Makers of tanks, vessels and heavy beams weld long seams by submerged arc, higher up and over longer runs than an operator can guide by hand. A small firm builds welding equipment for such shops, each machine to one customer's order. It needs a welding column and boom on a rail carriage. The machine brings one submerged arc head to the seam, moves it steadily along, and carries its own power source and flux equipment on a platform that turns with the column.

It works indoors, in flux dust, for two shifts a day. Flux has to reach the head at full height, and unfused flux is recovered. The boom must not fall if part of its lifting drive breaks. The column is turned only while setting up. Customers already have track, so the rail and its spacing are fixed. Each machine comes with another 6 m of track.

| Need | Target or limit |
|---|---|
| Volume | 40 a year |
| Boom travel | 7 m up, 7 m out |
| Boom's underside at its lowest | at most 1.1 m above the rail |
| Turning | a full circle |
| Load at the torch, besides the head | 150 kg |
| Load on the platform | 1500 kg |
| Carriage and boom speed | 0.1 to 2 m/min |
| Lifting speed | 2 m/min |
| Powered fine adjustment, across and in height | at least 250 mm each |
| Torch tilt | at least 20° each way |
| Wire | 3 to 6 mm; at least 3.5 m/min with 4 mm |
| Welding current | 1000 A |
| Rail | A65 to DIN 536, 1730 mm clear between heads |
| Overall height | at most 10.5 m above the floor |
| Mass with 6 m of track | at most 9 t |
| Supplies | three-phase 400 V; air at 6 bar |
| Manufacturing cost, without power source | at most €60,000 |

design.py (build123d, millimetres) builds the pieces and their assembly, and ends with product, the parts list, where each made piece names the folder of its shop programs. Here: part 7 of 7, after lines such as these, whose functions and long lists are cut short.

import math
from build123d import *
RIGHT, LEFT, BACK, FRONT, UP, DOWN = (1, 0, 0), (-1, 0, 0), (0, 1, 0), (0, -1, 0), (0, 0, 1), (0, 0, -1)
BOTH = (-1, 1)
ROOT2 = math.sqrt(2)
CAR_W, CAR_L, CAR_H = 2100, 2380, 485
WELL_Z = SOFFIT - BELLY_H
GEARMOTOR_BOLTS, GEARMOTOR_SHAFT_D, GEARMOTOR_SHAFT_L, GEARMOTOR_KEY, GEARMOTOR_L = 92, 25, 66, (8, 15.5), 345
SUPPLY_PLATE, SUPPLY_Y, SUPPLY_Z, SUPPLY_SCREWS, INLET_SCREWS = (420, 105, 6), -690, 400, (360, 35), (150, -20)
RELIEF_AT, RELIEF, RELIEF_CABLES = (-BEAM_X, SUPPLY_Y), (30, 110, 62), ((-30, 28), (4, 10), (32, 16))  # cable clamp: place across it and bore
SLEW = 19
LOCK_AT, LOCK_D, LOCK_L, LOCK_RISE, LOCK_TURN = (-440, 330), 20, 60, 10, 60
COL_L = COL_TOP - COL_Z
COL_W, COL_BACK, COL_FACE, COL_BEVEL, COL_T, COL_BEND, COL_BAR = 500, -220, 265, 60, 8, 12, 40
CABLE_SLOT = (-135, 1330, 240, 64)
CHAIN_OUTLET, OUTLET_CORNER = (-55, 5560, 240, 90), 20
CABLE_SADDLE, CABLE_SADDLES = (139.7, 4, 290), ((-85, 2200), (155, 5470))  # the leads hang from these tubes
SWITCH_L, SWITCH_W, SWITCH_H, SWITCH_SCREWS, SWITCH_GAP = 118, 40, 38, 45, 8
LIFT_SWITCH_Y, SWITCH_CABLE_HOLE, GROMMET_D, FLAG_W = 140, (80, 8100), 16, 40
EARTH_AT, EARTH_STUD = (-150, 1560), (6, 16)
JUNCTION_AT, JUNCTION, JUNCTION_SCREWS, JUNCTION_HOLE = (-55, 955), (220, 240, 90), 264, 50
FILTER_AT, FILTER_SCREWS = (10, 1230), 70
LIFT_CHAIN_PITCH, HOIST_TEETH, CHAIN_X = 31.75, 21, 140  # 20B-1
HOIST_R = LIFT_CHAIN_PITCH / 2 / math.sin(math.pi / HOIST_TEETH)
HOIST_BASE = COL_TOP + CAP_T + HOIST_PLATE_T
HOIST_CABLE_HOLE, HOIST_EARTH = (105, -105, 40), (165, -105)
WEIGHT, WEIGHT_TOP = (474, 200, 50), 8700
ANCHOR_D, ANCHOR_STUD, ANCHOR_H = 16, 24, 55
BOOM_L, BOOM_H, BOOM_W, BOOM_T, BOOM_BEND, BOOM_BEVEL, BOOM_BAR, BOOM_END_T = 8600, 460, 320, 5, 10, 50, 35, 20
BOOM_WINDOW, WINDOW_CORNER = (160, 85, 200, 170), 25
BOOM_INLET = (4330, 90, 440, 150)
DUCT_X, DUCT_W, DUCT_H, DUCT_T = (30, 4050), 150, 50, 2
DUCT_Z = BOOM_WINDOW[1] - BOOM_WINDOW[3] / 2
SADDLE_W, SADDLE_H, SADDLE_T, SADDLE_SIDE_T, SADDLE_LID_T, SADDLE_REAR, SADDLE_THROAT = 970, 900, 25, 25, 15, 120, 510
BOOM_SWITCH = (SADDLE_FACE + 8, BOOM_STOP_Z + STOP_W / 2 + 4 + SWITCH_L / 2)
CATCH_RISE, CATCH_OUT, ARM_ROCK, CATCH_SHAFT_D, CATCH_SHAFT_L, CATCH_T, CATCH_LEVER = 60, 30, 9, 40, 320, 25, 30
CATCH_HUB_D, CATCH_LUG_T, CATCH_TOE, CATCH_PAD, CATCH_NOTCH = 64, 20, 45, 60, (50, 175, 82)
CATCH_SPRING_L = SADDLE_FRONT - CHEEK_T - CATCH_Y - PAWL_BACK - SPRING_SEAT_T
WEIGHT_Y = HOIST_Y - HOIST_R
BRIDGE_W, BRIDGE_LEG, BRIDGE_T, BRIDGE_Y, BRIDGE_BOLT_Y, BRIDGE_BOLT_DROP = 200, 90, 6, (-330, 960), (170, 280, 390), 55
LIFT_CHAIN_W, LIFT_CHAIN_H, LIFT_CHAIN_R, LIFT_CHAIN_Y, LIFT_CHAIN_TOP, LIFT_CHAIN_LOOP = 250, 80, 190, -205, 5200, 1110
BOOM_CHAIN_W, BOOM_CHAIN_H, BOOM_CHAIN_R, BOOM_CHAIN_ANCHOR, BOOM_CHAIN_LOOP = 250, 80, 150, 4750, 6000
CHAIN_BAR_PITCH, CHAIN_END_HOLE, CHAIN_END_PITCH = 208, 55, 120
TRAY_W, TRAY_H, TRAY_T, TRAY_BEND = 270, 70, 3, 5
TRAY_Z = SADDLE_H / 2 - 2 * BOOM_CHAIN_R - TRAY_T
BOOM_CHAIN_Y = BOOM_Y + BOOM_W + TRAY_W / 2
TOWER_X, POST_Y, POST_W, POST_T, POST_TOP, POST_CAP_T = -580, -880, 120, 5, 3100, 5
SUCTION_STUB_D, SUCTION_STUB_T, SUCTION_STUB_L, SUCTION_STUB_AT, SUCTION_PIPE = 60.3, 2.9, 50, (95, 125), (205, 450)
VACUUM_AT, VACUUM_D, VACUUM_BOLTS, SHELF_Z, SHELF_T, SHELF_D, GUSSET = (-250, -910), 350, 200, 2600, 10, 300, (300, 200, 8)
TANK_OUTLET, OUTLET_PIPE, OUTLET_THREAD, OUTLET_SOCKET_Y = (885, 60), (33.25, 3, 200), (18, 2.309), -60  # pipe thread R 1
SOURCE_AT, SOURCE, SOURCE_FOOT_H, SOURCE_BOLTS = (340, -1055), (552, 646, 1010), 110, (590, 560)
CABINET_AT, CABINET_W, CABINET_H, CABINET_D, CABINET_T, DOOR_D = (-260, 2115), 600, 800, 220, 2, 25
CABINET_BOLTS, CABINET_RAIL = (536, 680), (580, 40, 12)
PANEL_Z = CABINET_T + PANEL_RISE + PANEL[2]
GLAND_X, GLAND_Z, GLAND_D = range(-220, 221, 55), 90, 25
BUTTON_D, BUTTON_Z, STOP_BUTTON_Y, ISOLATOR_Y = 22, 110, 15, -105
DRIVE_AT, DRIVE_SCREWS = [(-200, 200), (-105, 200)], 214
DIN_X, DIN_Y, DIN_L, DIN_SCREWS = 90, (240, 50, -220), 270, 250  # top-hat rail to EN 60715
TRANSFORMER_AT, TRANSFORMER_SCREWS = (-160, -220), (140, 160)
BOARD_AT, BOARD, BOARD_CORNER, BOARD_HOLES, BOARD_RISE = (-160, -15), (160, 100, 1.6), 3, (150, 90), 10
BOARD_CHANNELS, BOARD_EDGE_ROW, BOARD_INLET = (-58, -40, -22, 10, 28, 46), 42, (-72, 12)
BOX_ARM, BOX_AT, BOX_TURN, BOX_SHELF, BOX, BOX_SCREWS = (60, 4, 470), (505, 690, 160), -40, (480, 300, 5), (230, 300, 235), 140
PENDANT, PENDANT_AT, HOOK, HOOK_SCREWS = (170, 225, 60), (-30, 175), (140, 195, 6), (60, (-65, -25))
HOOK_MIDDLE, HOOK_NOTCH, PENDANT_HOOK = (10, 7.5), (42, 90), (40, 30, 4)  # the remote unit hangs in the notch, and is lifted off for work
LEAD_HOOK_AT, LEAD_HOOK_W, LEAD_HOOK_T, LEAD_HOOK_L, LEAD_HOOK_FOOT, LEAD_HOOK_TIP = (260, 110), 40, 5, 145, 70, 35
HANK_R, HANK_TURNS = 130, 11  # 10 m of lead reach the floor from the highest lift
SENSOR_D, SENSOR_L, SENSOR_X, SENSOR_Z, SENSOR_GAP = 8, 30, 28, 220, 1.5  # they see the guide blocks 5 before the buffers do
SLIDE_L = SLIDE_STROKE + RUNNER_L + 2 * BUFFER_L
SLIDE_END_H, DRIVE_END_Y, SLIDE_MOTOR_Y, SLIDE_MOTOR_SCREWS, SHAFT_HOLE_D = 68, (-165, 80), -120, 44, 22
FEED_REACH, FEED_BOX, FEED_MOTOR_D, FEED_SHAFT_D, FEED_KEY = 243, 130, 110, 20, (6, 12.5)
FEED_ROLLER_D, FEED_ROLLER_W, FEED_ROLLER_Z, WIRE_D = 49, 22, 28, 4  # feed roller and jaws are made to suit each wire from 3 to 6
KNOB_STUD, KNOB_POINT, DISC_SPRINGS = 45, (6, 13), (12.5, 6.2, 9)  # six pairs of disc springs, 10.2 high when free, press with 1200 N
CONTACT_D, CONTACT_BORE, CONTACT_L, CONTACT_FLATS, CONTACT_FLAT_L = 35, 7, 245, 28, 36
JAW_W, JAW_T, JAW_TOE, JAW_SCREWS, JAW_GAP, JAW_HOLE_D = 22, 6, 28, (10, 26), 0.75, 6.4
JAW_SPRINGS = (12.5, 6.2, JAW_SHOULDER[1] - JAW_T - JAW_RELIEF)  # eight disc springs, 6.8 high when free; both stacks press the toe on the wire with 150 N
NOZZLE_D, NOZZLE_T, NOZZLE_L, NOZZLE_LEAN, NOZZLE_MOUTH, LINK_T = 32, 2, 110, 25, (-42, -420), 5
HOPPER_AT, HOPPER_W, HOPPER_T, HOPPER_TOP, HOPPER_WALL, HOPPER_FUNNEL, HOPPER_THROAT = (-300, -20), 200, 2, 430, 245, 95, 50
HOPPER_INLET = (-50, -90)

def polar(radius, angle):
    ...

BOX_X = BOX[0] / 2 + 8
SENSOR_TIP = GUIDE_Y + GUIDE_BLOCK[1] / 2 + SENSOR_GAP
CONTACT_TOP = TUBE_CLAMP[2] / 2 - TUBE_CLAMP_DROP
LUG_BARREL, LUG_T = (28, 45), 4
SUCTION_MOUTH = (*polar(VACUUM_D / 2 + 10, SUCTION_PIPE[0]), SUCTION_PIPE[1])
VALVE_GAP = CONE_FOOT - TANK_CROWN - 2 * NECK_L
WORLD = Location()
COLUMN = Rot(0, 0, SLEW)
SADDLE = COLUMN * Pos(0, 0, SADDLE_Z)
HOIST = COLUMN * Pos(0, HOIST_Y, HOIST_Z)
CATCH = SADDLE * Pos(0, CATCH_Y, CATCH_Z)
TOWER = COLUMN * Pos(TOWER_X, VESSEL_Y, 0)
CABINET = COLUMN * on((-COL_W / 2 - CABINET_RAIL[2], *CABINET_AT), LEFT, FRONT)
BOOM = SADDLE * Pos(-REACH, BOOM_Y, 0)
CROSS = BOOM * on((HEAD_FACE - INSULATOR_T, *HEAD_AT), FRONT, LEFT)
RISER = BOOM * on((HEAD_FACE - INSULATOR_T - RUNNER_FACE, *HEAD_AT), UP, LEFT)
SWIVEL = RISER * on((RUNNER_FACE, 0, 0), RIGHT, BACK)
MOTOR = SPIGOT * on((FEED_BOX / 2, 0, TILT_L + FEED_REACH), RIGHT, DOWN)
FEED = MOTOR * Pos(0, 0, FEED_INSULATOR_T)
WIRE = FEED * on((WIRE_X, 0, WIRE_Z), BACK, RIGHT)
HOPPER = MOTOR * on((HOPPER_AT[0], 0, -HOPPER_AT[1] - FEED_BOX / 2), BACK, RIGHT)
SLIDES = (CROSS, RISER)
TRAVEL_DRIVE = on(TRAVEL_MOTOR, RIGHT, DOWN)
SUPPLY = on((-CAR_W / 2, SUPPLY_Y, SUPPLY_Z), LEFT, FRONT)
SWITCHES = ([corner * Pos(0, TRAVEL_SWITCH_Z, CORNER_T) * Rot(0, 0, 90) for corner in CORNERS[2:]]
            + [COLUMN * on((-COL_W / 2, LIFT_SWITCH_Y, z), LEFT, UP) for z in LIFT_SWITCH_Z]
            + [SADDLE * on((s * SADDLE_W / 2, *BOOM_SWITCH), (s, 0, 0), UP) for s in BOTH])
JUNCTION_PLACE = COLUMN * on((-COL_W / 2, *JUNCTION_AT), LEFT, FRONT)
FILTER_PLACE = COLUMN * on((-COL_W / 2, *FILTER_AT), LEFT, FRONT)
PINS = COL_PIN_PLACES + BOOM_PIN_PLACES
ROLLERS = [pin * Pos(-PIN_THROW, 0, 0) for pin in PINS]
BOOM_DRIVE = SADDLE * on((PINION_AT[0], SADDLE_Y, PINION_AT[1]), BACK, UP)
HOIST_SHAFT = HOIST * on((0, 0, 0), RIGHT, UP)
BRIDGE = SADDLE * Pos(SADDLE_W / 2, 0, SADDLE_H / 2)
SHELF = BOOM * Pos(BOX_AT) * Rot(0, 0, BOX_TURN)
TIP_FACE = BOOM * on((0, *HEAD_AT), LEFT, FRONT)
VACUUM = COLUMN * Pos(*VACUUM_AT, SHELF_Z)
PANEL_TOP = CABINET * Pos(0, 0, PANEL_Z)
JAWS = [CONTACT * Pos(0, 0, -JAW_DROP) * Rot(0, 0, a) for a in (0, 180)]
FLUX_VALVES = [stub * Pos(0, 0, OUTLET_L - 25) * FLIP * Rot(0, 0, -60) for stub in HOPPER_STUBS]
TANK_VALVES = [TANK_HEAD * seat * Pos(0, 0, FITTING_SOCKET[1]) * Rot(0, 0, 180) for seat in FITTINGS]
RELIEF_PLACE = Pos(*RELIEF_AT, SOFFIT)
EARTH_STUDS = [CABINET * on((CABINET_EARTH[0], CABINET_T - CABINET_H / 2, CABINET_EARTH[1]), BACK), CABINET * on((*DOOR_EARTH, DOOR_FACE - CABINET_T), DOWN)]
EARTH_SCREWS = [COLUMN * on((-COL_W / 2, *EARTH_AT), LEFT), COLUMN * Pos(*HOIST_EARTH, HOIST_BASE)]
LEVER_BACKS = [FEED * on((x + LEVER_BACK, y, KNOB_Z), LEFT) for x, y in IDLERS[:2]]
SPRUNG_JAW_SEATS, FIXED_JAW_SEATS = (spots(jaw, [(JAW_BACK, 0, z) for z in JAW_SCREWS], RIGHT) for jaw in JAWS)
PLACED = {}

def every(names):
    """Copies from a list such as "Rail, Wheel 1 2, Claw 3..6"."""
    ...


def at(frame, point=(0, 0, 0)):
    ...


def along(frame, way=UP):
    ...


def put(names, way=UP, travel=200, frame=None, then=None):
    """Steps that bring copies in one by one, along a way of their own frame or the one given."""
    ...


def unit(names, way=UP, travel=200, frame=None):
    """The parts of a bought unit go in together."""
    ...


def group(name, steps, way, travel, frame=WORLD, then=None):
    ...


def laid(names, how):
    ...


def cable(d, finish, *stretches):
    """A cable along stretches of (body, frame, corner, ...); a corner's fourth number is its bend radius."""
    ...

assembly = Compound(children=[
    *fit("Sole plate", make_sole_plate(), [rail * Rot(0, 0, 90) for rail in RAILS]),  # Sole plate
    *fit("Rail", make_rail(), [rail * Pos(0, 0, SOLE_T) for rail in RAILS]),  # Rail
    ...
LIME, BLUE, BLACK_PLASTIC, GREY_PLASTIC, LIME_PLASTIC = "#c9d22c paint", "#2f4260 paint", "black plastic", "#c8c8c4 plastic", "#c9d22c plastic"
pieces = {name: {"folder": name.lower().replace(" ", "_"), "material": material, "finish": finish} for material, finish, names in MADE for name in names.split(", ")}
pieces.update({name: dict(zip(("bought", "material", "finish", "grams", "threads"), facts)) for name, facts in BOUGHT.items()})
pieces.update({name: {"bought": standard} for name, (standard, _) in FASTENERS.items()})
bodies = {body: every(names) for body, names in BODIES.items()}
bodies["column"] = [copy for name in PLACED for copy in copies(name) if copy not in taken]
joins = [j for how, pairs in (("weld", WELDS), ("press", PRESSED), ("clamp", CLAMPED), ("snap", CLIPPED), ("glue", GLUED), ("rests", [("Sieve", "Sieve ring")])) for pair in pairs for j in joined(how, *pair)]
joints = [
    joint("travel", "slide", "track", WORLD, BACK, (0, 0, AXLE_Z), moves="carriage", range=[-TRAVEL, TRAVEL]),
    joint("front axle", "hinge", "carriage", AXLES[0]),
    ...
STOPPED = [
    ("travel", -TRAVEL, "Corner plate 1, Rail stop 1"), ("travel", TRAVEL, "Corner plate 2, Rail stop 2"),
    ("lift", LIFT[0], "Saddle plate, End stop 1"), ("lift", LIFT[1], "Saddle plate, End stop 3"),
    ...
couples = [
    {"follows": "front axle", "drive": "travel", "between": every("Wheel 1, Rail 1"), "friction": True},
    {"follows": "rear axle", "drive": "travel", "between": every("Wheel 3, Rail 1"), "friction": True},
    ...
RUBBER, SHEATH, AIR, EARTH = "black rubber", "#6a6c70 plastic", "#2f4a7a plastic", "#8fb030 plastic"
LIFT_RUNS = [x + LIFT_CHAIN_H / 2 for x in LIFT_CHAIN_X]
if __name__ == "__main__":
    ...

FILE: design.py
    UPPER_RUN, LOWER_RUN, TRAY_Y = (SADDLE_H + BOOM_CHAIN_H) / 2, TRAY_Z + TRAY_T + BOOM_CHAIN_H / 2, BOOM_W + TRAY_W / 2
    FLUX_LANE, BOOM_LANE = 27, 25  # the last lead across the cable chains, and the leads' shift into the boom's duct
    WALL, GLAND_PLANE = -COL_W / 2, -COL_W / 2 - CABINET_RAIL[2] - GLAND_Z

    def lift_chain(x):
        """One row of a lift chain's side plates, from the catch over the sprocket to the tail weight."""
        wrap = [(body, at(HOIST, (x, *polar(HOIST_R, a))), along(HOIST, (0, *polar(1, a + 90)))) for body, a in (("column", 0), ("hoist", 90), ("column", 180))]
        return {"d": 16, "finish": "blackened steel", "through": [("saddle", at(CATCH, (x, CATCH_LEVER, CATCH_PAD + ANCHOR_H - 14)), UP), *wrap,
                                                                  ("weight", at(COLUMN, (x, WEIGHT_Y, WEIGHT_TOP + ANCHOR_H - 14)), DOWN)]}

    def from_cabinet(k):
        """From the terminals out through a gland."""
        x = GLAND_X[k]
        return "column", CABINET, (DIN_X + 0.45 * x, DIN_Y[2] - 28, PANEL_Z + 20), (DIN_X + 0.45 * x, -310, PANEL_Z + 30), (x, -335, GLAND_Z), (x, -CABINET_H / 2 - 110, GLAND_Z)

    def through_slot(k, x):
        z = CABLE_SLOT[1] + 80 - 35 * k
        return "column", COLUMN, (GLAND_PLANE, CABLE_SLOT[0], z), (x, CABLE_SLOT[0], z)

    def from_source(x, z):
        """From the power source's back through the column's hand hole."""
        back = SOURCE_AT[1] + SOURCE[1] / 2
        return "column", COLUMN, (200 + 2 * x, back, z + 100), (200 + 2 * x, back + 130, z + 100), (x, COL_BACK - 150, z), (x, -140, z)

    def from_junction(dy, dz, x):
        return "column", COLUMN, (WALL - 3, JUNCTION_AT[0] + dy, JUNCTION_AT[1] + dz), (x, JUNCTION_AT[0] + dy, JUNCTION_AT[1] + dz)

    def over_saddle(k, d, y, quarters):
        """Up inside the column, and over the tube that carries the lead's weight."""
        (x, z), r = CABLE_SADDLES[k], (CABLE_SADDLE[0] + d) / 2 + 1
        bend = [polar(r / math.cos(math.pi / 8), 157.5 - 45 * n) for n in range(2 * quarters)]
        return [(x - r, y, 1700)] + [(x + u, y, z + v, r) for u, v in bend]

    def down_the_well(d, y):
        """Hangs free for 2 m through the slewing ring's middle, and twists 100 degrees a metre at most."""
        rise = over_saddle(0, d, y, 2)
        return ("column", COLUMN, *rise), ("carriage", COLUMN, (rise[-1][0], y, WELL_Z - 110))

    def lift_loop(y):
        z = LIFT_CHAIN_LOOP - LIFT_CHAIN_R
        return "column", COLUMN, *[(x, LIFT_CHAIN_Y + y, z, LIFT_CHAIN_R) for x in LIFT_RUNS]

    def boom_loop(y):
        return "boom", BOOM, *[(BOOM_CHAIN_LOOP + BOOM_CHAIN_R, TRAY_Y + y, z, BOOM_CHAIN_R) for z in (UPPER_RUN, LOWER_RUN)]

    def to_saddle(d, lane):
        """Out at the column's middle, and round the hanging cable chain to the bridge."""
        rise = over_saddle(1, d, CHAIN_OUTLET[0] + lane, 1)
        return (("column", COLUMN, *rise, (LIFT_RUNS[0] + 20, *rise[-1][1:3]), (LIFT_RUNS[0], LIFT_CHAIN_Y + lane, LIFT_CHAIN_TOP + 30)), lift_loop(lane),
                ("saddle", SADDLE, (LIFT_RUNS[1], LIFT_CHAIN_Y + lane, UPPER_RUN + 130)))

    def in_window(lane, x):
        return x, BOOM_WINDOW[0] + BOOM_LANE + lane, BOOM_WINDOW[1]

    def to_tip(d, lane):
        """Over the bridge, round the boom's cable chain, and along the duct inside the boom."""
        x, inlet = SADDLE_W / 2 + 65 - 0.8 * lane, BOOM_INLET[0] + 1.6 * (lane + BOOM_LANE)
        duct = [(*in_window(lane, along_duct)[:2], DUCT_Z + DUCT_T + d / 2 + 1) for along_duct in (DUCT_X[1] - 150, DUCT_X[0] + 400)]
        return (*to_saddle(d, lane), ("saddle", SADDLE, (x, LIFT_CHAIN_Y + lane + 300, UPPER_RUN + 40), (x, BOOM_CHAIN_Y + lane, UPPER_RUN)), boom_loop(lane),
                ("boom", BOOM, (BOOM_CHAIN_ANCHOR - 60, TRAY_Y + lane, LOWER_RUN), (inlet, TRAY_Y + lane, BOOM_INLET[1]), in_window(lane, inlet), *duct, in_window(lane, 120), in_window(lane, 0)))

    def hank():
        """The remote unit's spare lead, in turns over its hook."""
        x, z = LEAD_HOOK_AT[0], LEAD_HOOK_AT[1] + LEAD_HOOK_T + 7 - HANK_R
        turns = [(polar(ROOT2 * HANK_R, 135 - 90 * n), BOOM_W + 20 + 2.25 * n) for n in range(4 * HANK_TURNS - 2)]
        return "boom", BOOM, (x - HANK_R, BOOM_W + 20, z - HANK_R), *[(x + u, y, z + v, HANK_R) for (u, v), y in turns], (x + HANK_R, BOOM_W + 130, z - HANK_R)

    def slide_switch_leads(body, slide):
        """Round the slide's back to its motor, whose cable carries them on."""
        out = SENSOR_TIP + SENSOR_L
        ends = ([(-15, SLIDE_MOTOR_Y + 10, -SENSOR_Z), (20, SLIDE_MOTOR_Y + 10, 70 - SENSOR_Z), (20, SLIDE_MOTOR_Y + 10, SLIDE_L / 2 - 165)], [(-15, SLIDE_MOTOR_Y, SENSOR_Z), (4, SLIDE_MOTOR_Y, SENSOR_Z)])
        return [cable(3, SHEATH, (body, slide, (SENSOR_X, out, s * SENSOR_Z), (SENSOR_X, out + 24, s * SENSOR_Z), (-15, out + 24, s * SENSOR_Z), *end)) for s, end in zip(BOTH, ends)]

    def to_inlet(k, x):
        """Through the clamp under the carriage into the back of the inlet."""
        y = RELIEF_CABLES[k][0]
        return ("carriage", RELIEF_PLACE, (250, y, -260), (130, y, -RELIEF[2] / 2), (-60, y, -RELIEF[2] / 2)), ("carriage", SUPPLY, (x, INLET_SCREWS[1], -80), (x, INLET_SCREWS[1], SUPPLY_PLATE[2]))

    def to_box(x, lane):
        """Between the boom's tip and the back of a control box."""
        return (("boom", BOOM, (-70, BOOM_W + 90 + lane, 40 + lane), (200, 560 + lane, lane - 40)),
                ("boom", SHELF, (x, BOX[1] / 2 + 110, -130), (x, BOX[1] / 2 + 110, 65), (x, BOX[1] / 2, 65)))

    def wire(*points):
        return cable(5, SHEATH, ("column", PANEL_TOP, *points))

    LEAD_Z = BOARD_RISE + BOARD[2] + 5
    ENABLE_INPUTS = [(x + dx, y - 95) for x, y in DRIVE_AT for dx in (-25, -15)] + [(DIN_X - dx, DIN_Y[1] - 39) for dx in (100, 90)]

    def board_lead(x, y, *points):
        """From a terminal block of the relay board."""
        return cable(4, SHEATH, ("column", PANEL_TOP, (BOARD_AT[0] + x, BOARD_AT[1] + y, LEAD_Z), *points))

    # 400 V from the inlet, in two circuits that the site fuses: 100 A to the power source, which has its own main switch; 25 A through isolator, breakers and main contactor to the rest.
    #   Hoist motor and brake, 5 A: reversing contactor, gland 2. Suction unit, 3.5 A: breaker, gland 7.
    #   Earth: a core in each 400 V lead; cabinet, door, column (gland 8) and hoist plate have a stud or screw of their own.
    # 42 V, 38 A from the transformer, behind the main contactor: two speed drives of 15 A; travel motor and encoder by gland 3, boom motor and encoder by gland 4;
    #   8 A by gland 5 to the slide controller, for both slide motors with brakes, encoders and limit switches, and on to the process controller, for the feed motor and its encoder.
    # 24 V, 10 A from the control supply: six limit switches through junction box and gland 6 to the relay board, which frees each direction;
    #   remote unit by gland 5; the coil of the power source's mains contactor by gland 9.
    #   The stop buttons of cabinet and remote unit lie in series in both channels of the safety relay, by way of the terminals. It drops the main contactor, which cuts all six drives
    #   and lets their brakes close, and the source's mains contactor, which cuts the arc; so does the isolator. The remote unit's reset key starts the machine again.
    # Welding current, 1000 A, goes through two leads of 120 mm2 to the tube clamp; its return runs from the work to the power source and passes no bearing.
    cables = [
        *[lift_chain(s * CHAIN_X + k * 18) for s in BOTH for k in BOTH],
        *[cable(36, BLACK_PLASTIC, ("column", COLUMN, (LIFT_RUNS[0], LIFT_CHAIN_Y + y, LIFT_CHAIN_LOOP + 5)), lift_loop(y),
                ("saddle", SADDLE, (LIFT_RUNS[1], LIFT_CHAIN_Y + y, SADDLE_H / 2 - 2 * CHAIN_END_HOLE))) for y in (6 - LIFT_CHAIN_W / 2, LIFT_CHAIN_W / 2 - 6)],
        *[cable(36, BLACK_PLASTIC, ("saddle", BRIDGE, (BRIDGE_W / 2 + 2 * CHAIN_END_HOLE, BOOM_CHAIN_Y + y, BOOM_CHAIN_H / 2)), boom_loop(y),
                ("boom", BOOM, (BOOM_CHAIN_LOOP - 5, TRAY_Y + y, LOWER_RUN))) for y in (6 - BOOM_CHAIN_W / 2, BOOM_CHAIN_W / 2 - 6)],

        cable(16, RUBBER, from_cabinet(0), through_slot(4, -165), *down_the_well(16, -60), *to_inlet(2, -28)),
        cable(28, RUBBER, from_source(-20, 950), *down_the_well(28, -30), *to_inlet(0, 24)),
        cable(14, RUBBER, from_cabinet(1), through_slot(0, 30), ("column", COLUMN, *[(30, HOIST_CABLE_HOLE[1], z) for z in (1700, 5900)], *[(*HOIST_CABLE_HOLE[:2], z) for z in (6600, HOIST_BASE + 70)]),
              ("column", PLACED["Hoist motor"][0], (HOIST_CABLE_HOLE[0], -160, 75), (HOIST_CABLE_HOLE[0], -45, 75))),
        cable(12, RUBBER, from_cabinet(2), through_slot(3, -140), *down_the_well(12, 0), ("carriage", TRAVEL_DRIVE, (110, 0, -500), (0, 0, -440), (0, 0, -GEARMOTOR_L))),

        cable(12, RUBBER, from_cabinet(3), through_slot(2, 100), *to_saddle(12, -96), ("saddle", BRIDGE, (BRIDGE_W + 130, BRIDGE_Y[0] - 80, 130), (80, BRIDGE_Y[0] - 80, -300)),
              ("saddle", BOOM_DRIVE, (0, 160, -GEARMOTOR_L - 10), (0, 0, -GEARMOTOR_L - 10 + 25))),
        cable(16, RUBBER, from_cabinet(4), through_slot(1, 70), *to_tip(16, -47), ("boom", BOOM, in_window(-47, -70)), *to_box(-BOX_X + 60, 0)),
        cable(12, RUBBER, from_cabinet(5), ("column", COLUMN, (WALL - 60, JUNCTION_AT[0] - 150, 1250), (WALL - 60, JUNCTION_AT[0] - 70, 1170), (WALL - 60, JUNCTION_AT[0] - 70, JUNCTION_AT[1] + JUNCTION[1] / 2))),
        cable(12, RUBBER, from_cabinet(6), ("column", COLUMN, (TOWER_X, POST_Y + 85, 1560), (TOWER_X, POST_Y + 85, 3250)), ("column", VACUUM, (*polar(VACUUM_D / 2 - 6, 160), 650))),
        cable(10, RUBBER, from_cabinet(8), ("column", COLUMN, (GLAND_PLANE, -560, 1500), (130, -620, 1300), (130, SOURCE_AT[1] + SOURCE[1] / 2, 1300))),
        cable(12, RUBBER, from_source(10, 1065), *to_tip(12, -28), ("boom", BOOM, in_window(-28, -90)), *to_box(BOX_X + 60, 20)),
        *[cable(22, RUBBER, from_source(x, 1020), *to_tip(22, lane), ("boom", BOOM, in_window(lane, -90), (-170, 190 - dz, -65), (-480, 340 + dz, -45)),
                ("cross runner", BOOM, (-570, 360 + dz, 190), (-740, 360 + dz, 110)),
                ("head", lug, (*reach, 130), (0, LUG_BARREL[0], 130), (0, LUG_BARREL[0], LUG_BARREL[1])))
          for x, lane, dz, lug, reach in zip((55, 20), (-5, -77), (0, 30), PLACED["Cable lug"], ((-330, LUG_BARREL[0]), (-60, -330)))],
        cable(8, RUBBER, ("boom", SHELF, *[(s * 60, BOX[1] / 2 + dy, 150) for s, dy in ((-1, 0), (-1, 70), (1, 70), (1, 0))])),

        *[cable(6, SHEATH, from_junction(s * 12, -10, -160), *down_the_well(6, 48 + 8 * s), ("carriage", WORLD, (100, s * 850, 170), (200, s * 880, 360), (500, s * (CAR_L / 2 + 19), 340)),
                ("carriage", switch, (SWITCH_L / 2 + 50, 0, 19), (SWITCH_L / 2, 0, 19))) for s, switch in zip(BOTH, SWITCHES)],
        cable(6, SHEATH, ("column", JUNCTION_PLACE, (-JUNCTION[0] / 2, -40, 19), (-JUNCTION[0] / 2 - 50, -40, 19)), ("column", SWITCHES[2], (-SWITCH_L / 2 - 50, -60, 19), (-SWITCH_L / 2 - 50, 0, 19), (-SWITCH_L / 2, 0, 19))),
        cable(6, SHEATH, from_junction(12, 10, -184), ("column", COLUMN, (-184, -100, 1600), (-184, -100, 7600), (-150, 0, SWITCH_CABLE_HOLE[1] - 200), (-150, *SWITCH_CABLE_HOLE), (WALL - 30, *SWITCH_CABLE_HOLE)),
              ("column", SWITCHES[3], (-SWITCH_L / 2 - 40, 0, 19), (-SWITCH_L / 2, 0, 19))),
        cable(8, SHEATH, from_junction(-12, 10, -100), *to_saddle(8, -108), ("saddle", BRIDGE, (100, BRIDGE_Y[0] - 50, 60), (100, BRIDGE_Y[0] - 50, -130), (100, 200, -130)),
              ("saddle", SWITCHES[5], (SWITCH_L / 2 + 70, 8, 19), (SWITCH_L / 2, 8, 19))),
        cable(6, SHEATH, ("saddle", SWITCHES[5], (SWITCH_L / 2, -8, 19), (SWITCH_L / 2 + 50, -8, 19), (SWITCH_L / 2 + 50, -8, 260)),
              ("saddle", BRIDGE, (260, BOOM_SWITCH[0], 90), (100, 470, 90)), ("saddle", SADDLE, (-SADDLE_W / 2 - 19, 470, SADDLE_H / 2 + 30)), ("saddle", SWITCHES[4], (SWITCH_L / 2 + 90, 0, 19), (SWITCH_L / 2, 0, 19))),

        cable(8, RUBBER, ("remote unit", PLACED["Pendant"][0], (0, -PENDANT[1] / 2, 30), (0, -PENDANT[1] / 2 - 70, 30)), ("boom", BOOM, (-50, 200, -20), (-50, BOOM_W + 30, -40)), hank(), *to_box(-BOX_X + 20, -20)[1:]),
        *slide_switch_leads("boom", CROSS), *slide_switch_leads("cross runner", RISER),
        cable(8, RUBBER, ("boom", PLACED["Slide motor"][0], (0, 0, -165), (0, 0, -260)), ("boom", BOOM, (-260, 240, -90)), *to_box(-BOX_X - 20, -40)),
        cable(8, RUBBER, ("cross runner", PLACED["Slide motor"][1], (0, 0, -165), (0, 0, -230), (30, -110, -230), (0, -110, 40)), ("boom", BOOM, (-440, 330, -50), (-220, 240, -70)), *to_box(-BOX_X - 60, -60)),
        cable(10, RUBBER, ("head", MOTOR, (FEED_REACH - 90, 0, -FEED_BOX / 2 - FEED_MOTOR_D / 2 + 4), (FEED_REACH - 90, 0, -260)), ("cross runner", BOOM, (-660, 420, -20)), ("boom", BOOM, (-420, 400, -50), (-200, 260, -70)), *to_box(BOX_X - 40, 40)),

        # The hoses' tails and clips are left off
        # Air goes from the inlet through the filter to the air valve, which presses the tank and shuts the filling valve
        cable(10, AIR, ("column", FILTER_PLACE, (25, 0, 36), (70, 0, 36)), ("column", COLUMN, (WALL - 70, CABLE_SLOT[0], FILTER_AT[1] + 10), (-120, CABLE_SLOT[0], FILTER_AT[1] + 10)), *down_the_well(10, 20), *to_inlet(1, -5)),
        cable(10, AIR, ("column", FILTER_PLACE, (-25, 0, 36), (-70, 0, 36), (-70, 0, 140)), ("column", COLUMN, (TOWER_X + 150, POST_Y + 100, FILTER_AT[1]), (TOWER_X + 150, POST_Y, 1860)),
              ("column", TANK_VALVES[1], (0, -80, 40), (0, -17, 40))),
        cable(6, AIR, ("column", TANK_VALVES[1], (0, 17, 40), (0, 70, 40)), ("column", PLACED["Filling valve"][0], (160, -60, VALVE_GAP / 2), (110, -170, VALVE_GAP / 2), (28, -170, VALVE_GAP / 2))),

        # Flux goes from the tank through the upper flux valve into the closed hopper, whose filter lets the air out; the flow stops when it is full. The lower valve feeds the nozzle.
        # The suction unit draws on the separator. The hose that picks flux up, and the drum and conduit that the wire comes from, are the user's; both cable chains keep 70 x 64 free for them
        cable(32, "white plastic", ("column", TOWER, (0, OUTLET_SOCKET_Y + OUTLET_THREAD[0] - OUTLET_PIPE[2], TANK_OUTLET[0]), (0, -370, TANK_OUTLET[0]), (290, -300, 1280), (300, 100, 1380)), ("column", COLUMN, (-50, COL_BACK - 300, 1010), (-50, -140, 1010)), *to_tip(32, FLUX_LANE)),
        cable(32, RUBBER, ("boom", BOOM, in_window(FLUX_LANE, 0), in_window(FLUX_LANE, -100), (-200, 290, -130), (-420, 490, -190)), ("cross runner", BOOM, (-720, 480, -220)),
              ("head", HOPPER, (420, 230, -40), (260, 260, 110), (170, 330, HOPPER_TOP + HOPPER_INLET[1])), ("head", FLUX_VALVES[1], (0, 0, -190), (0, 0, -85))),
        cable(32, "#8f8a70 plastic", ("head", FLUX_VALVES[0], (0, 0, -85), (0, 0, -150)), ("head", PLACED["Flux nozzle"][0], (0, 0, NOZZLE_L + 110), (0, 0, NOZZLE_L))),
        cable(60, "#b9b5a8 plastic", ("column", VACUUM * Pos(SUCTION_MOUTH), (0, 0, 0), (0, 0, -60)), ("column", PLACED["Suction stub"][0], (0, 0, SUCTION_STUB_L + 60), (0, 0, SUCTION_STUB_L))),
        cable(WIRE_D, "copper", ("head", WIRE, (0, 0, 110), (0, 0, CONTACT_TOP - CONTACT_L - JAW_TOE - 25))),

        cable(4, EARTH, ("column", PANEL_TOP, (DIN_X - 104, DIN_Y[2] - 28, 20), (DIN_X - 104, -330, 20)), ("column", EARTH_STUDS[0], (0, 0, 60), (0, 0, EARTH_STUD[1]))),
        cable(4, EARTH, ("column", EARTH_STUDS[0], (0, 0, EARTH_STUD[1]), (0, 0, 40)), ("column", CABINET, (-200, -350, 130)), ("column", EARTH_STUDS[1], (0, 0, 50), (0, 0, EARTH_STUD[1]))),
        cable(10, EARTH, from_cabinet(7), ("column", EARTH_SCREWS[0], (0, 0, 70), (0, 0, 7.6))),
        cable(5, EARTH, ("column", PLACED["Hoist motor"][0], (125, -45, 45), (125, -110, 45)), ("column", EARTH_SCREWS[1], (0, 0, 60), (0, 0, 7.6))),

        wire((DIN_X + 100, DIN_Y[2] + 28, 20), (DIN_X + 100, -160, 20), (260, -160, 90), (260, ISOLATOR_Y - 30, 90)),
        wire((260, ISOLATOR_Y + 30, 90), (260, -40, 90), (225, -40, 40), (225, 330, 40), (DIN_X - 90, 330, 40), (DIN_X - 90, DIN_Y[0] + 42, 40)),
        wire((DIN_X - 10, DIN_Y[0] - 42, 30), (DIN_X - 10, 150, 30), (DIN_X + 15, 140, 30), (DIN_X + 15, DIN_Y[1] + 42.5, 30)),
        wire((DIN_X + 5, DIN_Y[0] + 42, 25), (DIN_X + 5, 345, 25), (DIN_X + 70, 345, 25), (DIN_X + 70, DIN_Y[0] + 62, 25)),
        wire((DIN_X + 70, DIN_Y[0] - 62, 30), (DIN_X + 70, DIN_Y[1] + 50, 30)),
        wire((275, STOP_BUTTON_Y + 20, 90), (275, 130, 90), (DIN_X + 85, 130, 60), (DIN_X + 85, DIN_Y[1] + 50, 60)),
        wire((DIN_X + 65, DIN_Y[1] - 50, 30), (DIN_X + 65, -40, 30), (DIN_X + 25, -40, 30), (DIN_X + 25, DIN_Y[1] - 42.5, 30)),
        *[wire((DIN_X + x, DIN_Y[1] - 50, 30), (DIN_X + x, DIN_Y[2] + 28, 30)) for x in (80, 90)],
        wire((DIN_X + 30, DIN_Y[1] - 42.5, 24), (DIN_X + 30, DIN_Y[2] + 28, 24)),
        wire((-120, TRANSFORMER_AT[1] + 60, 40), (-120, -125, 40), (DIN_X - 95, -125, 40), (DIN_X - 95, DIN_Y[2] + 28, 25)),
        wire((DIN_X + 5, DIN_Y[1] - 42.5, 50), (DIN_X + 5, -40, 50), (DIN_X - 45, -40, 50), (DIN_X - 45, DIN_Y[1] - 39, 50)),
        wire((DIN_X + 15, DIN_Y[1] - 42.5, 20), (DIN_X + 15, -110, 20), (-140, -110, 60), (-140, TRANSFORMER_AT[1] + 60, 60)),
        wire((DIN_X - 80, DIN_Y[1] - 39, 20), (DIN_X - 80, DIN_Y[2] + 28, 20)),
        *[wire((-190, TRANSFORMER_AT[1] + 60, z), (-190, -100, z), (x, 60, z), (x, y - 95, z)) for (x, y), z in zip(DRIVE_AT, (80, 95))],
        *[wire((x + 20, y - 95, 60), (x + 20, 60, 60), (-40, 50, 60), (-40, -140, 40), (DIN_X - k, -140, 20), (DIN_X - k, DIN_Y[2] + 28, 20)) for (x, y), k in zip(DRIVE_AT, (60, 40))],

        board_lead(*BOARD_INLET, (-262, BOARD_AT[1] + BOARD_INLET[1], LEAD_Z), (-262, 80, 30), (-50, 80, 30), (-50, 160, 20), (DIN_X + 55, 160, 20), (DIN_X + 55, DIN_Y[0] - 62, 20)),
        *[board_lead(c + 5, BOARD_EDGE_ROW, (BOARD_AT[0] + c + 5, 72 - 5 * k, LEAD_Z), (-45 - 5 * k, 72 - 5 * k, LEAD_Z), (-45 - 5 * k, -150 - 5 * k, LEAD_Z),
                     (DIN_X + 50 - 8 * k, -150 - 5 * k, LEAD_Z), (DIN_X + 50 - 8 * k, DIN_Y[2] + 28, LEAD_Z)) for k, c in enumerate(BOARD_CHANNELS)],
        *[board_lead(c + 2.5, -BOARD_EDGE_ROW, (BOARD_AT[0] + c + 2.5, -90, LEAD_Z), (BOARD_AT[0] + c + 2.5, -90, 45), (x, y - 40, 45), (x, y, 45)) for c, (x, y) in zip(BOARD_CHANNELS, ENABLE_INPUTS)],
    ]

    def axle_steps(k):
        sprocket = put("Axle key", UP, 30) + put("Axle sprocket", UP, 400) + put("Axle set screw", UP, 120) if k == 1 else []
        return (put(f"Axle {k}") + sprocket + [s for n in (2 * k - 1, 2 * k) for s in unit(f"Pillow block {n}, Bearing insert {n}", DOWN, 260)]
                + put(f"Insert set screw {4 * k - 3}..{4 * k}", UP, 60) + put(f"Wheel {2 * k - 1} {2 * k}", UP, 200) + put(f"Wheel pin {2 * k - 1} {2 * k}", UP, 220))

    def roller_steps(k):
        """A roller takes its bearings, and slides in between plate and cheek before its pin goes through."""
        bearings = [s for n in (2 * k - 1, 2 * k) for s in unit(f"Bearing cup {n}, Bearing cone {n}", UP, 40)]
        spacer, way, frame, then = (f"Column spacer {k}", RIGHT, PINS[k - 1], None) if k <= 4 else (f"Boom spacer {k - 4}", UP if k % 2 else DOWN, SADDLE, (0, 200, 0))
        return (group(f"roller {k}", put(f"Guide roller {k}") + bearings, way, 250, frame, then) + put(spacer, way, 250, frame, then)
                + put(f"Roller pin {k}", UP, 160) + put(f"Pin flange washer {2 * k - 1} {2 * k}, Pin flange screw {2 * k - 1} {2 * k}", UP, 60))

    def slide_steps(k):
        slide, a, b, four = SLIDES[k - 1], 2 * k - 1, 2 * k, f"{4 * k - 3}..{4 * k}"
        sixteen = f"{16 * k - 15}..{16 * k}"
        runner = (put(f"Runner {k}") + put(f"Guide block {four}", LEFT, 60) + put(f"Guide block screw {sixteen}", UP, 60) + unit(f"Ball nut {k}, Ball screw {k}", UP, 400)
                  + put(f"Ball nut screw {a} {b}", UP, 300) + unit(f"Screw bearing outer {k}, Screw bearing inner {k}", UP, 30))
        idle = put(f"Idle end {k}") + put(f"Slide buffer {a}", UP, 40)
        drive = put(f"Drive end {k}") + unit(f"Slide motor {k}, Slide motor shaft {k}", DOWN, 80) + put(f"Slide motor screw {a} {b}, Slide buffer {b}", UP, 60)
        return (put(f"Slide body {k}", RIGHT, 100) + put(f"Slide body screw {four}, Slide switch {a} {b}", UP, 90) + put(f"Profile rail {a} {b}", RIGHT, 80) + put(f"Profile rail screw {sixteen}", UP, 80)
                + group(f"idle end {k}", idle, DOWN, 40, slide) + put(f"Idle end screw {four}", UP, 50) + group(f"runner {k}", runner, UP, 560, slide)
                + group(f"drive end {k}", drive, UP, 220, slide) + put(f"Drive end screw {four}", UP, 70) + unit(f"Thrust bearing outer {k}, Thrust bearing inner {k}", UP, 60)
                + put(f"Bearing retainer {k}, Retainer screw {four}, Screw nut {k}, Pulley {a} {b}, Pulley set screw {a} {b}", UP, 50)
                + laid(f"Slide belt {k}", "wound") + put(f"Belt cover {k}, Cover screw {a} {b}, Slide cover {k}, Slide cover screw {four}", UP, 70)
                + put(f"Runner table {k}", RIGHT, 40) + put(f"Table screw {6 * k - 5}..{6 * k}", UP, 40))

    CARRIAGE_STEPS = (
        put("End channel 1") + put("Long beam, End channel 2", BACK, 200, WORLD) + put("Corner pad", UP, 100, then=(0, -250, 0)) + put("Side channel", DOWN, 150)
        + put("Cross beam, Lifting socket, Ring seat", UP, 250, WORLD) + put("Pedestal, Pedestal plate, Motor bracket, Cable clamp", DOWN, 300, WORLD) + put("Well liner") + laid("Concrete", "poured")
        + unit("Gearmotor 1, Gearmotor shaft 1", DOWN, 100) + put("Travel motor washer, Travel motor screw", UP, 60) + put("Motor sprocket", UP, 60) + put("Sprocket set screw", UP, 60)
        + group("front axle", axle_steps(1), DOWN, 400) + group("rear axle", axle_steps(2), DOWN, 400) + put("Pillow block washer, Pillow block bolt", UP, 150) + laid("Travel chain", "wound")
        + put("Corner plate, Corner bolt, Supply plate, Supply plate screw, Supply inlet, Inlet screw, Limit switch 1 2, Switch screw 1..4", UP, 100)
        + unit("Outer ring, Inner ring", UP, 100) + put("Outer ring screw, Stop peg, Peg buffer", UP, 100))
    COLUMN_STEPS = (
        put("Foot plate") + put("Column shell") + put("Column diaphragm, Cable saddle, Weight guide, Column front, Column guide, Ladder rack", BACK, 600, COLUMN) + put("Column cap, Stop pad 1..4, Cabinet rail", UP, 100)
        + put("Chain post", RIGHT, 100, COLUMN) + put("Lock guide, Dog pin, Stop dog, Dog screw, Lock pin", UP, 80)
        + group("shoe", put("Lock shoe") + put("Lock lining", DOWN, 20), DOWN, 80) + laid("Well guard", "wound"))
    SADDLE_STEPS = (
        put("Saddle plate") + put("Saddle side 1", LEFT, 100, SADDLE) + put("Saddle side 2", RIGHT, 100, SADDLE) + put("Boom cheek", UP, 100) + put("Column cheek, Switch flag", UP, 150)
        + put("Saddle lid 1", DOWN, 100) + put("Saddle lid 2", UP, 100) + put("Catch lug", UP, 150, SADDLE) + [s for k in range(1, len(ROLLERS) + 1) for s in roller_steps(k)]
        + group("pawl", put("Pawl") + put("Spring seat, Catch spring", UP, 40), UP, 320) + put("Chain arm", UP, 150, SADDLE) + put("Catch shaft", UP, 340)
        + put("Catch pin, Spring pin, Chain anchor 1 2", UP, 150))
    BOOM_DRIVE_STEPS = unit("Gearmotor 2, Gearmotor shaft 2") + put("Pinion", UP, 80) + put("Pinion set screw", UP, 60)
    HOIST_STEPS = (
        put("Hoist plate") + unit("Hoist gearbox, Hoist motor, Hoist output") + put("Gearbox bolt", UP, 80)
        + group("hoist shaft", put("Hoist shaft") + put("Hoist key", UP, 30), UP, 420, HOIST_SHAFT) + put("Hoist sprocket", UP, 150) + put("End washer, Shaft end bolt, Chain guard, Guard bolt", UP, 120))
    BOOM_STEPS = (
        put("Boom shell") + put("Boom diaphragm", FRONT, 400, BOOM) + put("Cable duct", LEFT, DUCT_X[1] + 50)
        + group("boom front", put("Boom front") + put("Rack strip", UP, 80), FRONT, 100, BOOM) + put("Boom end 1", DOWN, 50) + put("Boom end 2", UP, 50)
        + put("Boom track, Stop pad 5 6", FRONT, 100, BOOM) + put("Chain tray, Lead hook, Box pad, Box arm, Box shelf", BACK, 400, BOOM) + put("Rack", FRONT, 100, BOOM) + put("Rack bolt, Rack dowel", UP, 70))
    HOPPER_STEPS = (put("Hopper side, Hopper back", RIGHT, 150) + put("Hopper top, Hopper rim, Hopper flange", UP, 60) + put("Hopper floor", DOWN, 60) + put("Hopper stub", UP, 60) + put("Hopper bracket", RIGHT, 100)
                    + put("Flux valve", DOWN, 60) + put("Valve set screw", UP, 30) + put("Hopper filter, Hopper lid, Hopper lid screw", UP, 80))
    HEAD_STEPS = (
        unit("Feed motor, Feed shaft") + group("swivel", put("Tilt clamp") + put("Tilt washer 2, Tilt spigot", DOWN, 60), DOWN, 50, SWIVEL) + put("Spigot screw, Tilt screw washer, Tilt screw", UP, 90)
        + put("Tilt washer 1", DOWN, 30))
    TORCH_STEPS = (
        put("Contact tube") + put("Contact jaw", RIGHT, 30) + put("Jaw washer, Jaw screw, Jaw spring, Jaw shoulder screw", UP, 40) + put("Nozzle sleeve", UP, 300)
        + group("nozzle", put("Nozzle collar") + put("Nozzle link, Flux nozzle", LEFT, 60, WIRE), UP, 300, WIRE) + put("Thumb screw", UP, 30))
    FEED_STEPS = (
        put("Feed insulator", UP, 80) + group("feed body", put("Feed body") + put("Tube clamp, Feed bush", UP, 80, FEED) + put("Tube clamp screw", UP, 50), UP, 100, FEED)
        + put("Feed body washer, Feed body screw", UP, 80) + group("feed roller", put("Feed roller, Roller hub", UP, 40), UP, 80, FEED) + put("Roller washer, Roller knob", UP, 80)
        + put("Roller lever, Lever shim, Lever screw, Idler washer, Idler spacer, Idler, Idler screw, Fixed idler screw, Pressure spring", UP, 80, FEED) + put("Pressure knob, Inlet plate, Inlet plate screw, Inlet guide", UP, 70)
        + group("torch", TORCH_STEPS, DOWN, 80, WIRE) + put("Cable lug, Pinch screw", UP, 100)
        + group("hopper", HOPPER_STEPS, DOWN, 200, FEED) + put("Hopper screw", UP, 60))
    TANK_STEPS = (
        put("Tank shell") + group("tank cone", put("Vessel cone 1") + put("Vessel neck 1", DOWN, 60), DOWN, 100) + put("Vessel band 1", UP, 400) + put("Vessel band 2", UP, 150)
        + put("Tank head, Vessel neck 2, Fitting socket", UP, 150, WORLD) + put("Bracket rib 1 2, Bracket plate 1", BACK, 150, COLUMN) + put("Safety valve, Air valve", UP, 60)
        + put("Tank skirt, Outlet elbow", DOWN, 260) + put("Outlet pipe", UP, 220))
    SEPARATOR_STEPS = (
        put("Separator shell") + put("Vessel cone 2, Vessel neck 3, Vessel band 3", DOWN, 450) + put("Sieve ring, Vessel band 4 5, Separator rim, Sieve", UP, 620) + put("Bracket rib 3 4, Bracket plate 2", BACK, 150, COLUMN)
        + group("lid", put("Separator lid, Lid spigot, Suction stub", UP, 330) + put("Lid gasket", DOWN, 330), UP, 330) + put("Lid knob", UP, 60))
    POST_STEPS = put("Post foot, Post, Post cap", UP, 100) + put("Shelf gusset, Vacuum shelf", RIGHT, 100, COLUMN)
    PANEL_STEPS = (
        put("Mounting plate, Speed drive, Drive screw, Transformer, Transformer screw, Top-hat rail, Top-hat screw, Board post, Relay board, Board screw", UP, 200)
        + put("Control supply, Breakers, Safety relay, Main contactor, Reversing contactor, Terminal strip", UP, 60))
    CABINET_STEPS = (put("Cabinet body") + put("Cabinet roof", DOWN, 50) + put("Cabinet floor", UP, 50) + put("Panel spacer", UP, 260)
                     + put("Door lug, Door frame 1, Earth stud 1, Earth nut 1, Gland, Gland nut", UP, 60))
    DOOR_STEPS = (put("Cabinet door") + put("Door end", UP, 40, CABINET) + put("Door frame 2, Door spacer", DOWN, 40) + put("Earth stud 2, Earth nut 2", UP, 40) + put("Door gasket", DOWN, 40))

    order = (
        put("Sole plate, Rail cleat, Rail, Clamp foot, Long clamp, Short clamp, Clamp washer, Clamp bolt", UP, 120) + group("carriage", CARRIAGE_STEPS, UP, 300) + put("Claw", RIGHT, 60, then=(0, 600, 0))
        + put("Claw bolt", UP, 60) + put("Rail stop, Rail stop screw", UP, 120)
        + group("column", COLUMN_STEPS, UP, 150) + put("Inner ring washer, Inner ring bolt, Access plug, Lock screw, Lock lever, Lever set screw, Lock grip", UP, 80)
        + put("End stop 1 2, End stop screw 1..4, Limit switch 3 4, Switch screw 5..8", UP, 80)
        + group("saddle", SADDLE_STEPS, UP, COL_L + 100) + group("weight", put("Tail weight") + put("Chain anchor 3 4", UP, 50), UP, 700)
        + put("End stop 3 4, End stop screw 5..8", UP, 80) + group("hoist", HOIST_STEPS, UP, 100) + put("Hoist plate bolt", UP, 80)
        + group("boom", BOOM_STEPS, LEFT, BOOM_L, BOOM) + put("End stop 5 6, End stop screw 9..12", UP, 80)
        + group("boom drive", BOOM_DRIVE_STEPS, DOWN, 600, BOOM_DRIVE) + put("Boom motor washer, Boom motor screw", UP, 600)
        + group("platform", put("Platform arm, Arm sleeve, Platform", UP, 200, WORLD) + put("Arm plug", UP, 30), UP, 100) + put("Arm bolt", UP, 220)
        + put("Limit switch 5 6, Switch screw 9..12, Trunking, Trunking screw", UP, 100) + put("Junction grommet", DOWN, 30) + put("Junction box, Junction box screw, Air filter, Filter screw, Earth washer, Earth screw", UP, 100)
        # The edge protectors are pushed on length by length round their openings
        + laid("Hand hole guard, Cable slot guard, Chain outlet guard, Boom inlet guard, Window guard", "wound") + put("Switch grommet", DOWN, 30) + put("Hoist grommet", UP, 60)
        + put("Chain bridge", RIGHT, 100) + put("Bridge screw", UP, 250) + put("Lift cable chain, Lift chain end, Boom cable chain, Boom chain end", RIGHT, 100) + put("Lift chain screw, Boom chain screw, Tray nut", UP, 100)
        + unit("Source base, Source case, Source front", UP, 200) + put("Source bolt", UP, 60)
        + group("post", POST_STEPS, UP, 200) + put("Post bolt", UP, 60) + group("tank", TANK_STEPS, FRONT, 400, COLUMN) + put("Filling valve", UP, 60) + group("separator", SEPARATOR_STEPS, UP, 60)
        + put("Post strap", DOWN, 50) + put("Strap bolt", UP, 160) + put("Suction unit", UP, 200) + put("Suction unit screw", UP, 50)
        + group("cabinet", CABINET_STEPS, UP, 100, CABINET) + put("Cabinet washer, Cabinet screw", UP, 260) + group("panel", PANEL_STEPS, UP, 20, CABINET, [(-25, 0, 0), (0, 0, 240)]) + put("Panel screw", UP, 260)
        + put("Stop button, Isolator handle", UP, 60) + put("Stop contacts, Isolator", UP, 30, then=(200, 0, 0))
        + group("door", DOOR_STEPS, UP, 60, CABINET) + put("Door hinge, Hinge screw, Door screw, Post plug, Box arm plug", UP, 60)
        + put("Slide controller, Process controller, Box screw", UP, 80) + put("Pendant plate", DOWN, 50) + put("Pendant plate screw", UP, 50) + put("Pendant", BACK, PENDANT_HOOK[1] + 10, then=(0, 0, 60))
        + group("head bracket", put("Head flange 1, Head tube, Head flange 2", UP, 50), UP, 60, TIP_FACE) + put("Head bracket screw", UP, 60)
        + group("insulator", put("Insulator") + put("Bracket insert, Slide insert", DOWN, 40), UP, 50, TIP_FACE) + put("Insulator screw", UP, 60)
        + slide_steps(1) + slide_steps(2) + put("Tilt pin", UP, 40) + group("head", HEAD_STEPS, UP, 60, SWIVEL) + put("Tilt clamp screw", UP, 70) + FEED_STEPS)

    TORCH = at(JAWS[0], (0, 0, -JAW_TOE))
    product = {
        "name": "Welding column and boom on a rail carriage",
        "yearly": 40,
        "pieces": pieces,
        "bodies": bodies,
        "joins": joins,
        "joints": joints,
        "stops": [{"joint": name, "at": value, "between": every(pair)} for name, value, pair in STOPPED],
        "couples": couples,
        "followers": [{"joint": "dog", "between": every("Stop dog, Peg buffer"), "pushed": True}],
        "springs": [{"copy": "Catch spring-1", "from": ["catch", at(PLACED["Catch spring"][0])], "to": ["saddle", at(PLACED["Catch spring"][0], (0, 0, CATCH_SPRING_L))]},
                    {"copy": "Pressure spring-1", "from": ["pressure lever", at(LEVER_BACKS[0])], "to": ["head", at(LEVER_BACKS[0], (0, 0, DISC_SPRINGS[2]))]},
                    *[{"copy": copy, "from": ["jaw", at(seat)], "to": ["head", at(seat, (0, 0, JAW_SPRINGS[2]))]} for copy, seat in zip(every("Jaw spring"), SPRUNG_JAW_SEATS)]],
        "drives": [
            {"joint": "travel", "by": every("Gearmotor 1, Gearmotor shaft 1"), "rated": 3000, "peak": 4500, "speed": 33},
            {"joint": "lift", "by": every("Hoist gearbox, Hoist output"), "rated": 28000, "peak": 40000, "speed": 33, "brake": True},
            {"joint": "boom", "by": every("Gearmotor 2, Gearmotor shaft 2"), "rated": 3500, "peak": 5000, "speed": 33},
            {"joint": "cross slide", "by": every("Slide motor 1, Slide motor shaft 1"), "rated": 2160, "peak": 3000, "speed": 8, "brake": True},
            {"joint": "height slide", "by": every("Slide motor 2, Slide motor shaft 2"), "rated": 2160, "peak": 3000, "speed": 8, "brake": True},
            {"joint": "feed", "by": every("Feed motor, Feed shaft"), "rated": 25, "peak": 40, "speed": 156},
        ],
        "tools": [{"on": "Insulator-1", "at": TORCH, "payload_kg": 150}],
        "carries": [{"on": ["Insulator-1"], "newtons": 1500}, {"on": ["Platform-1"], "newtons": 15000}],
        "cables": cables,
        "order": order,
        "show": [
            {"move": {"lock": LOCK_TURN}, "seconds": 0.3},
            {"move": {"lift": 3600, "slew": -SLEW, "travel": 600}, "seconds": 1.8},
            {"move": {"boom": 1500, "height slide": -100, "cross slide": 80, "tilt": 15, "lock": 0}, "seconds": 1},
            {"move": {"boom": -2100, "feed": 1440}, "seconds": 2.4, "steady": True},
            {"move": {"height slide": 100, "travel": -1200}, "seconds": 1},
        ],
        "stands": False,
        "mounted": every("Sole plate, Clamp foot"),
        "spec": {"grams": 7500000, "volts": 400, "loads": [{"in": "Tank shell-1", "bar": 6}],
                 "flows": [{"of": "flux", "bar": 0, "in": at(FLUX_VALVES[1], (0, 0, -80)), "out": at(FLUX_VALVES[0], (0, 0, -80)), "bore": 25}]},
    }
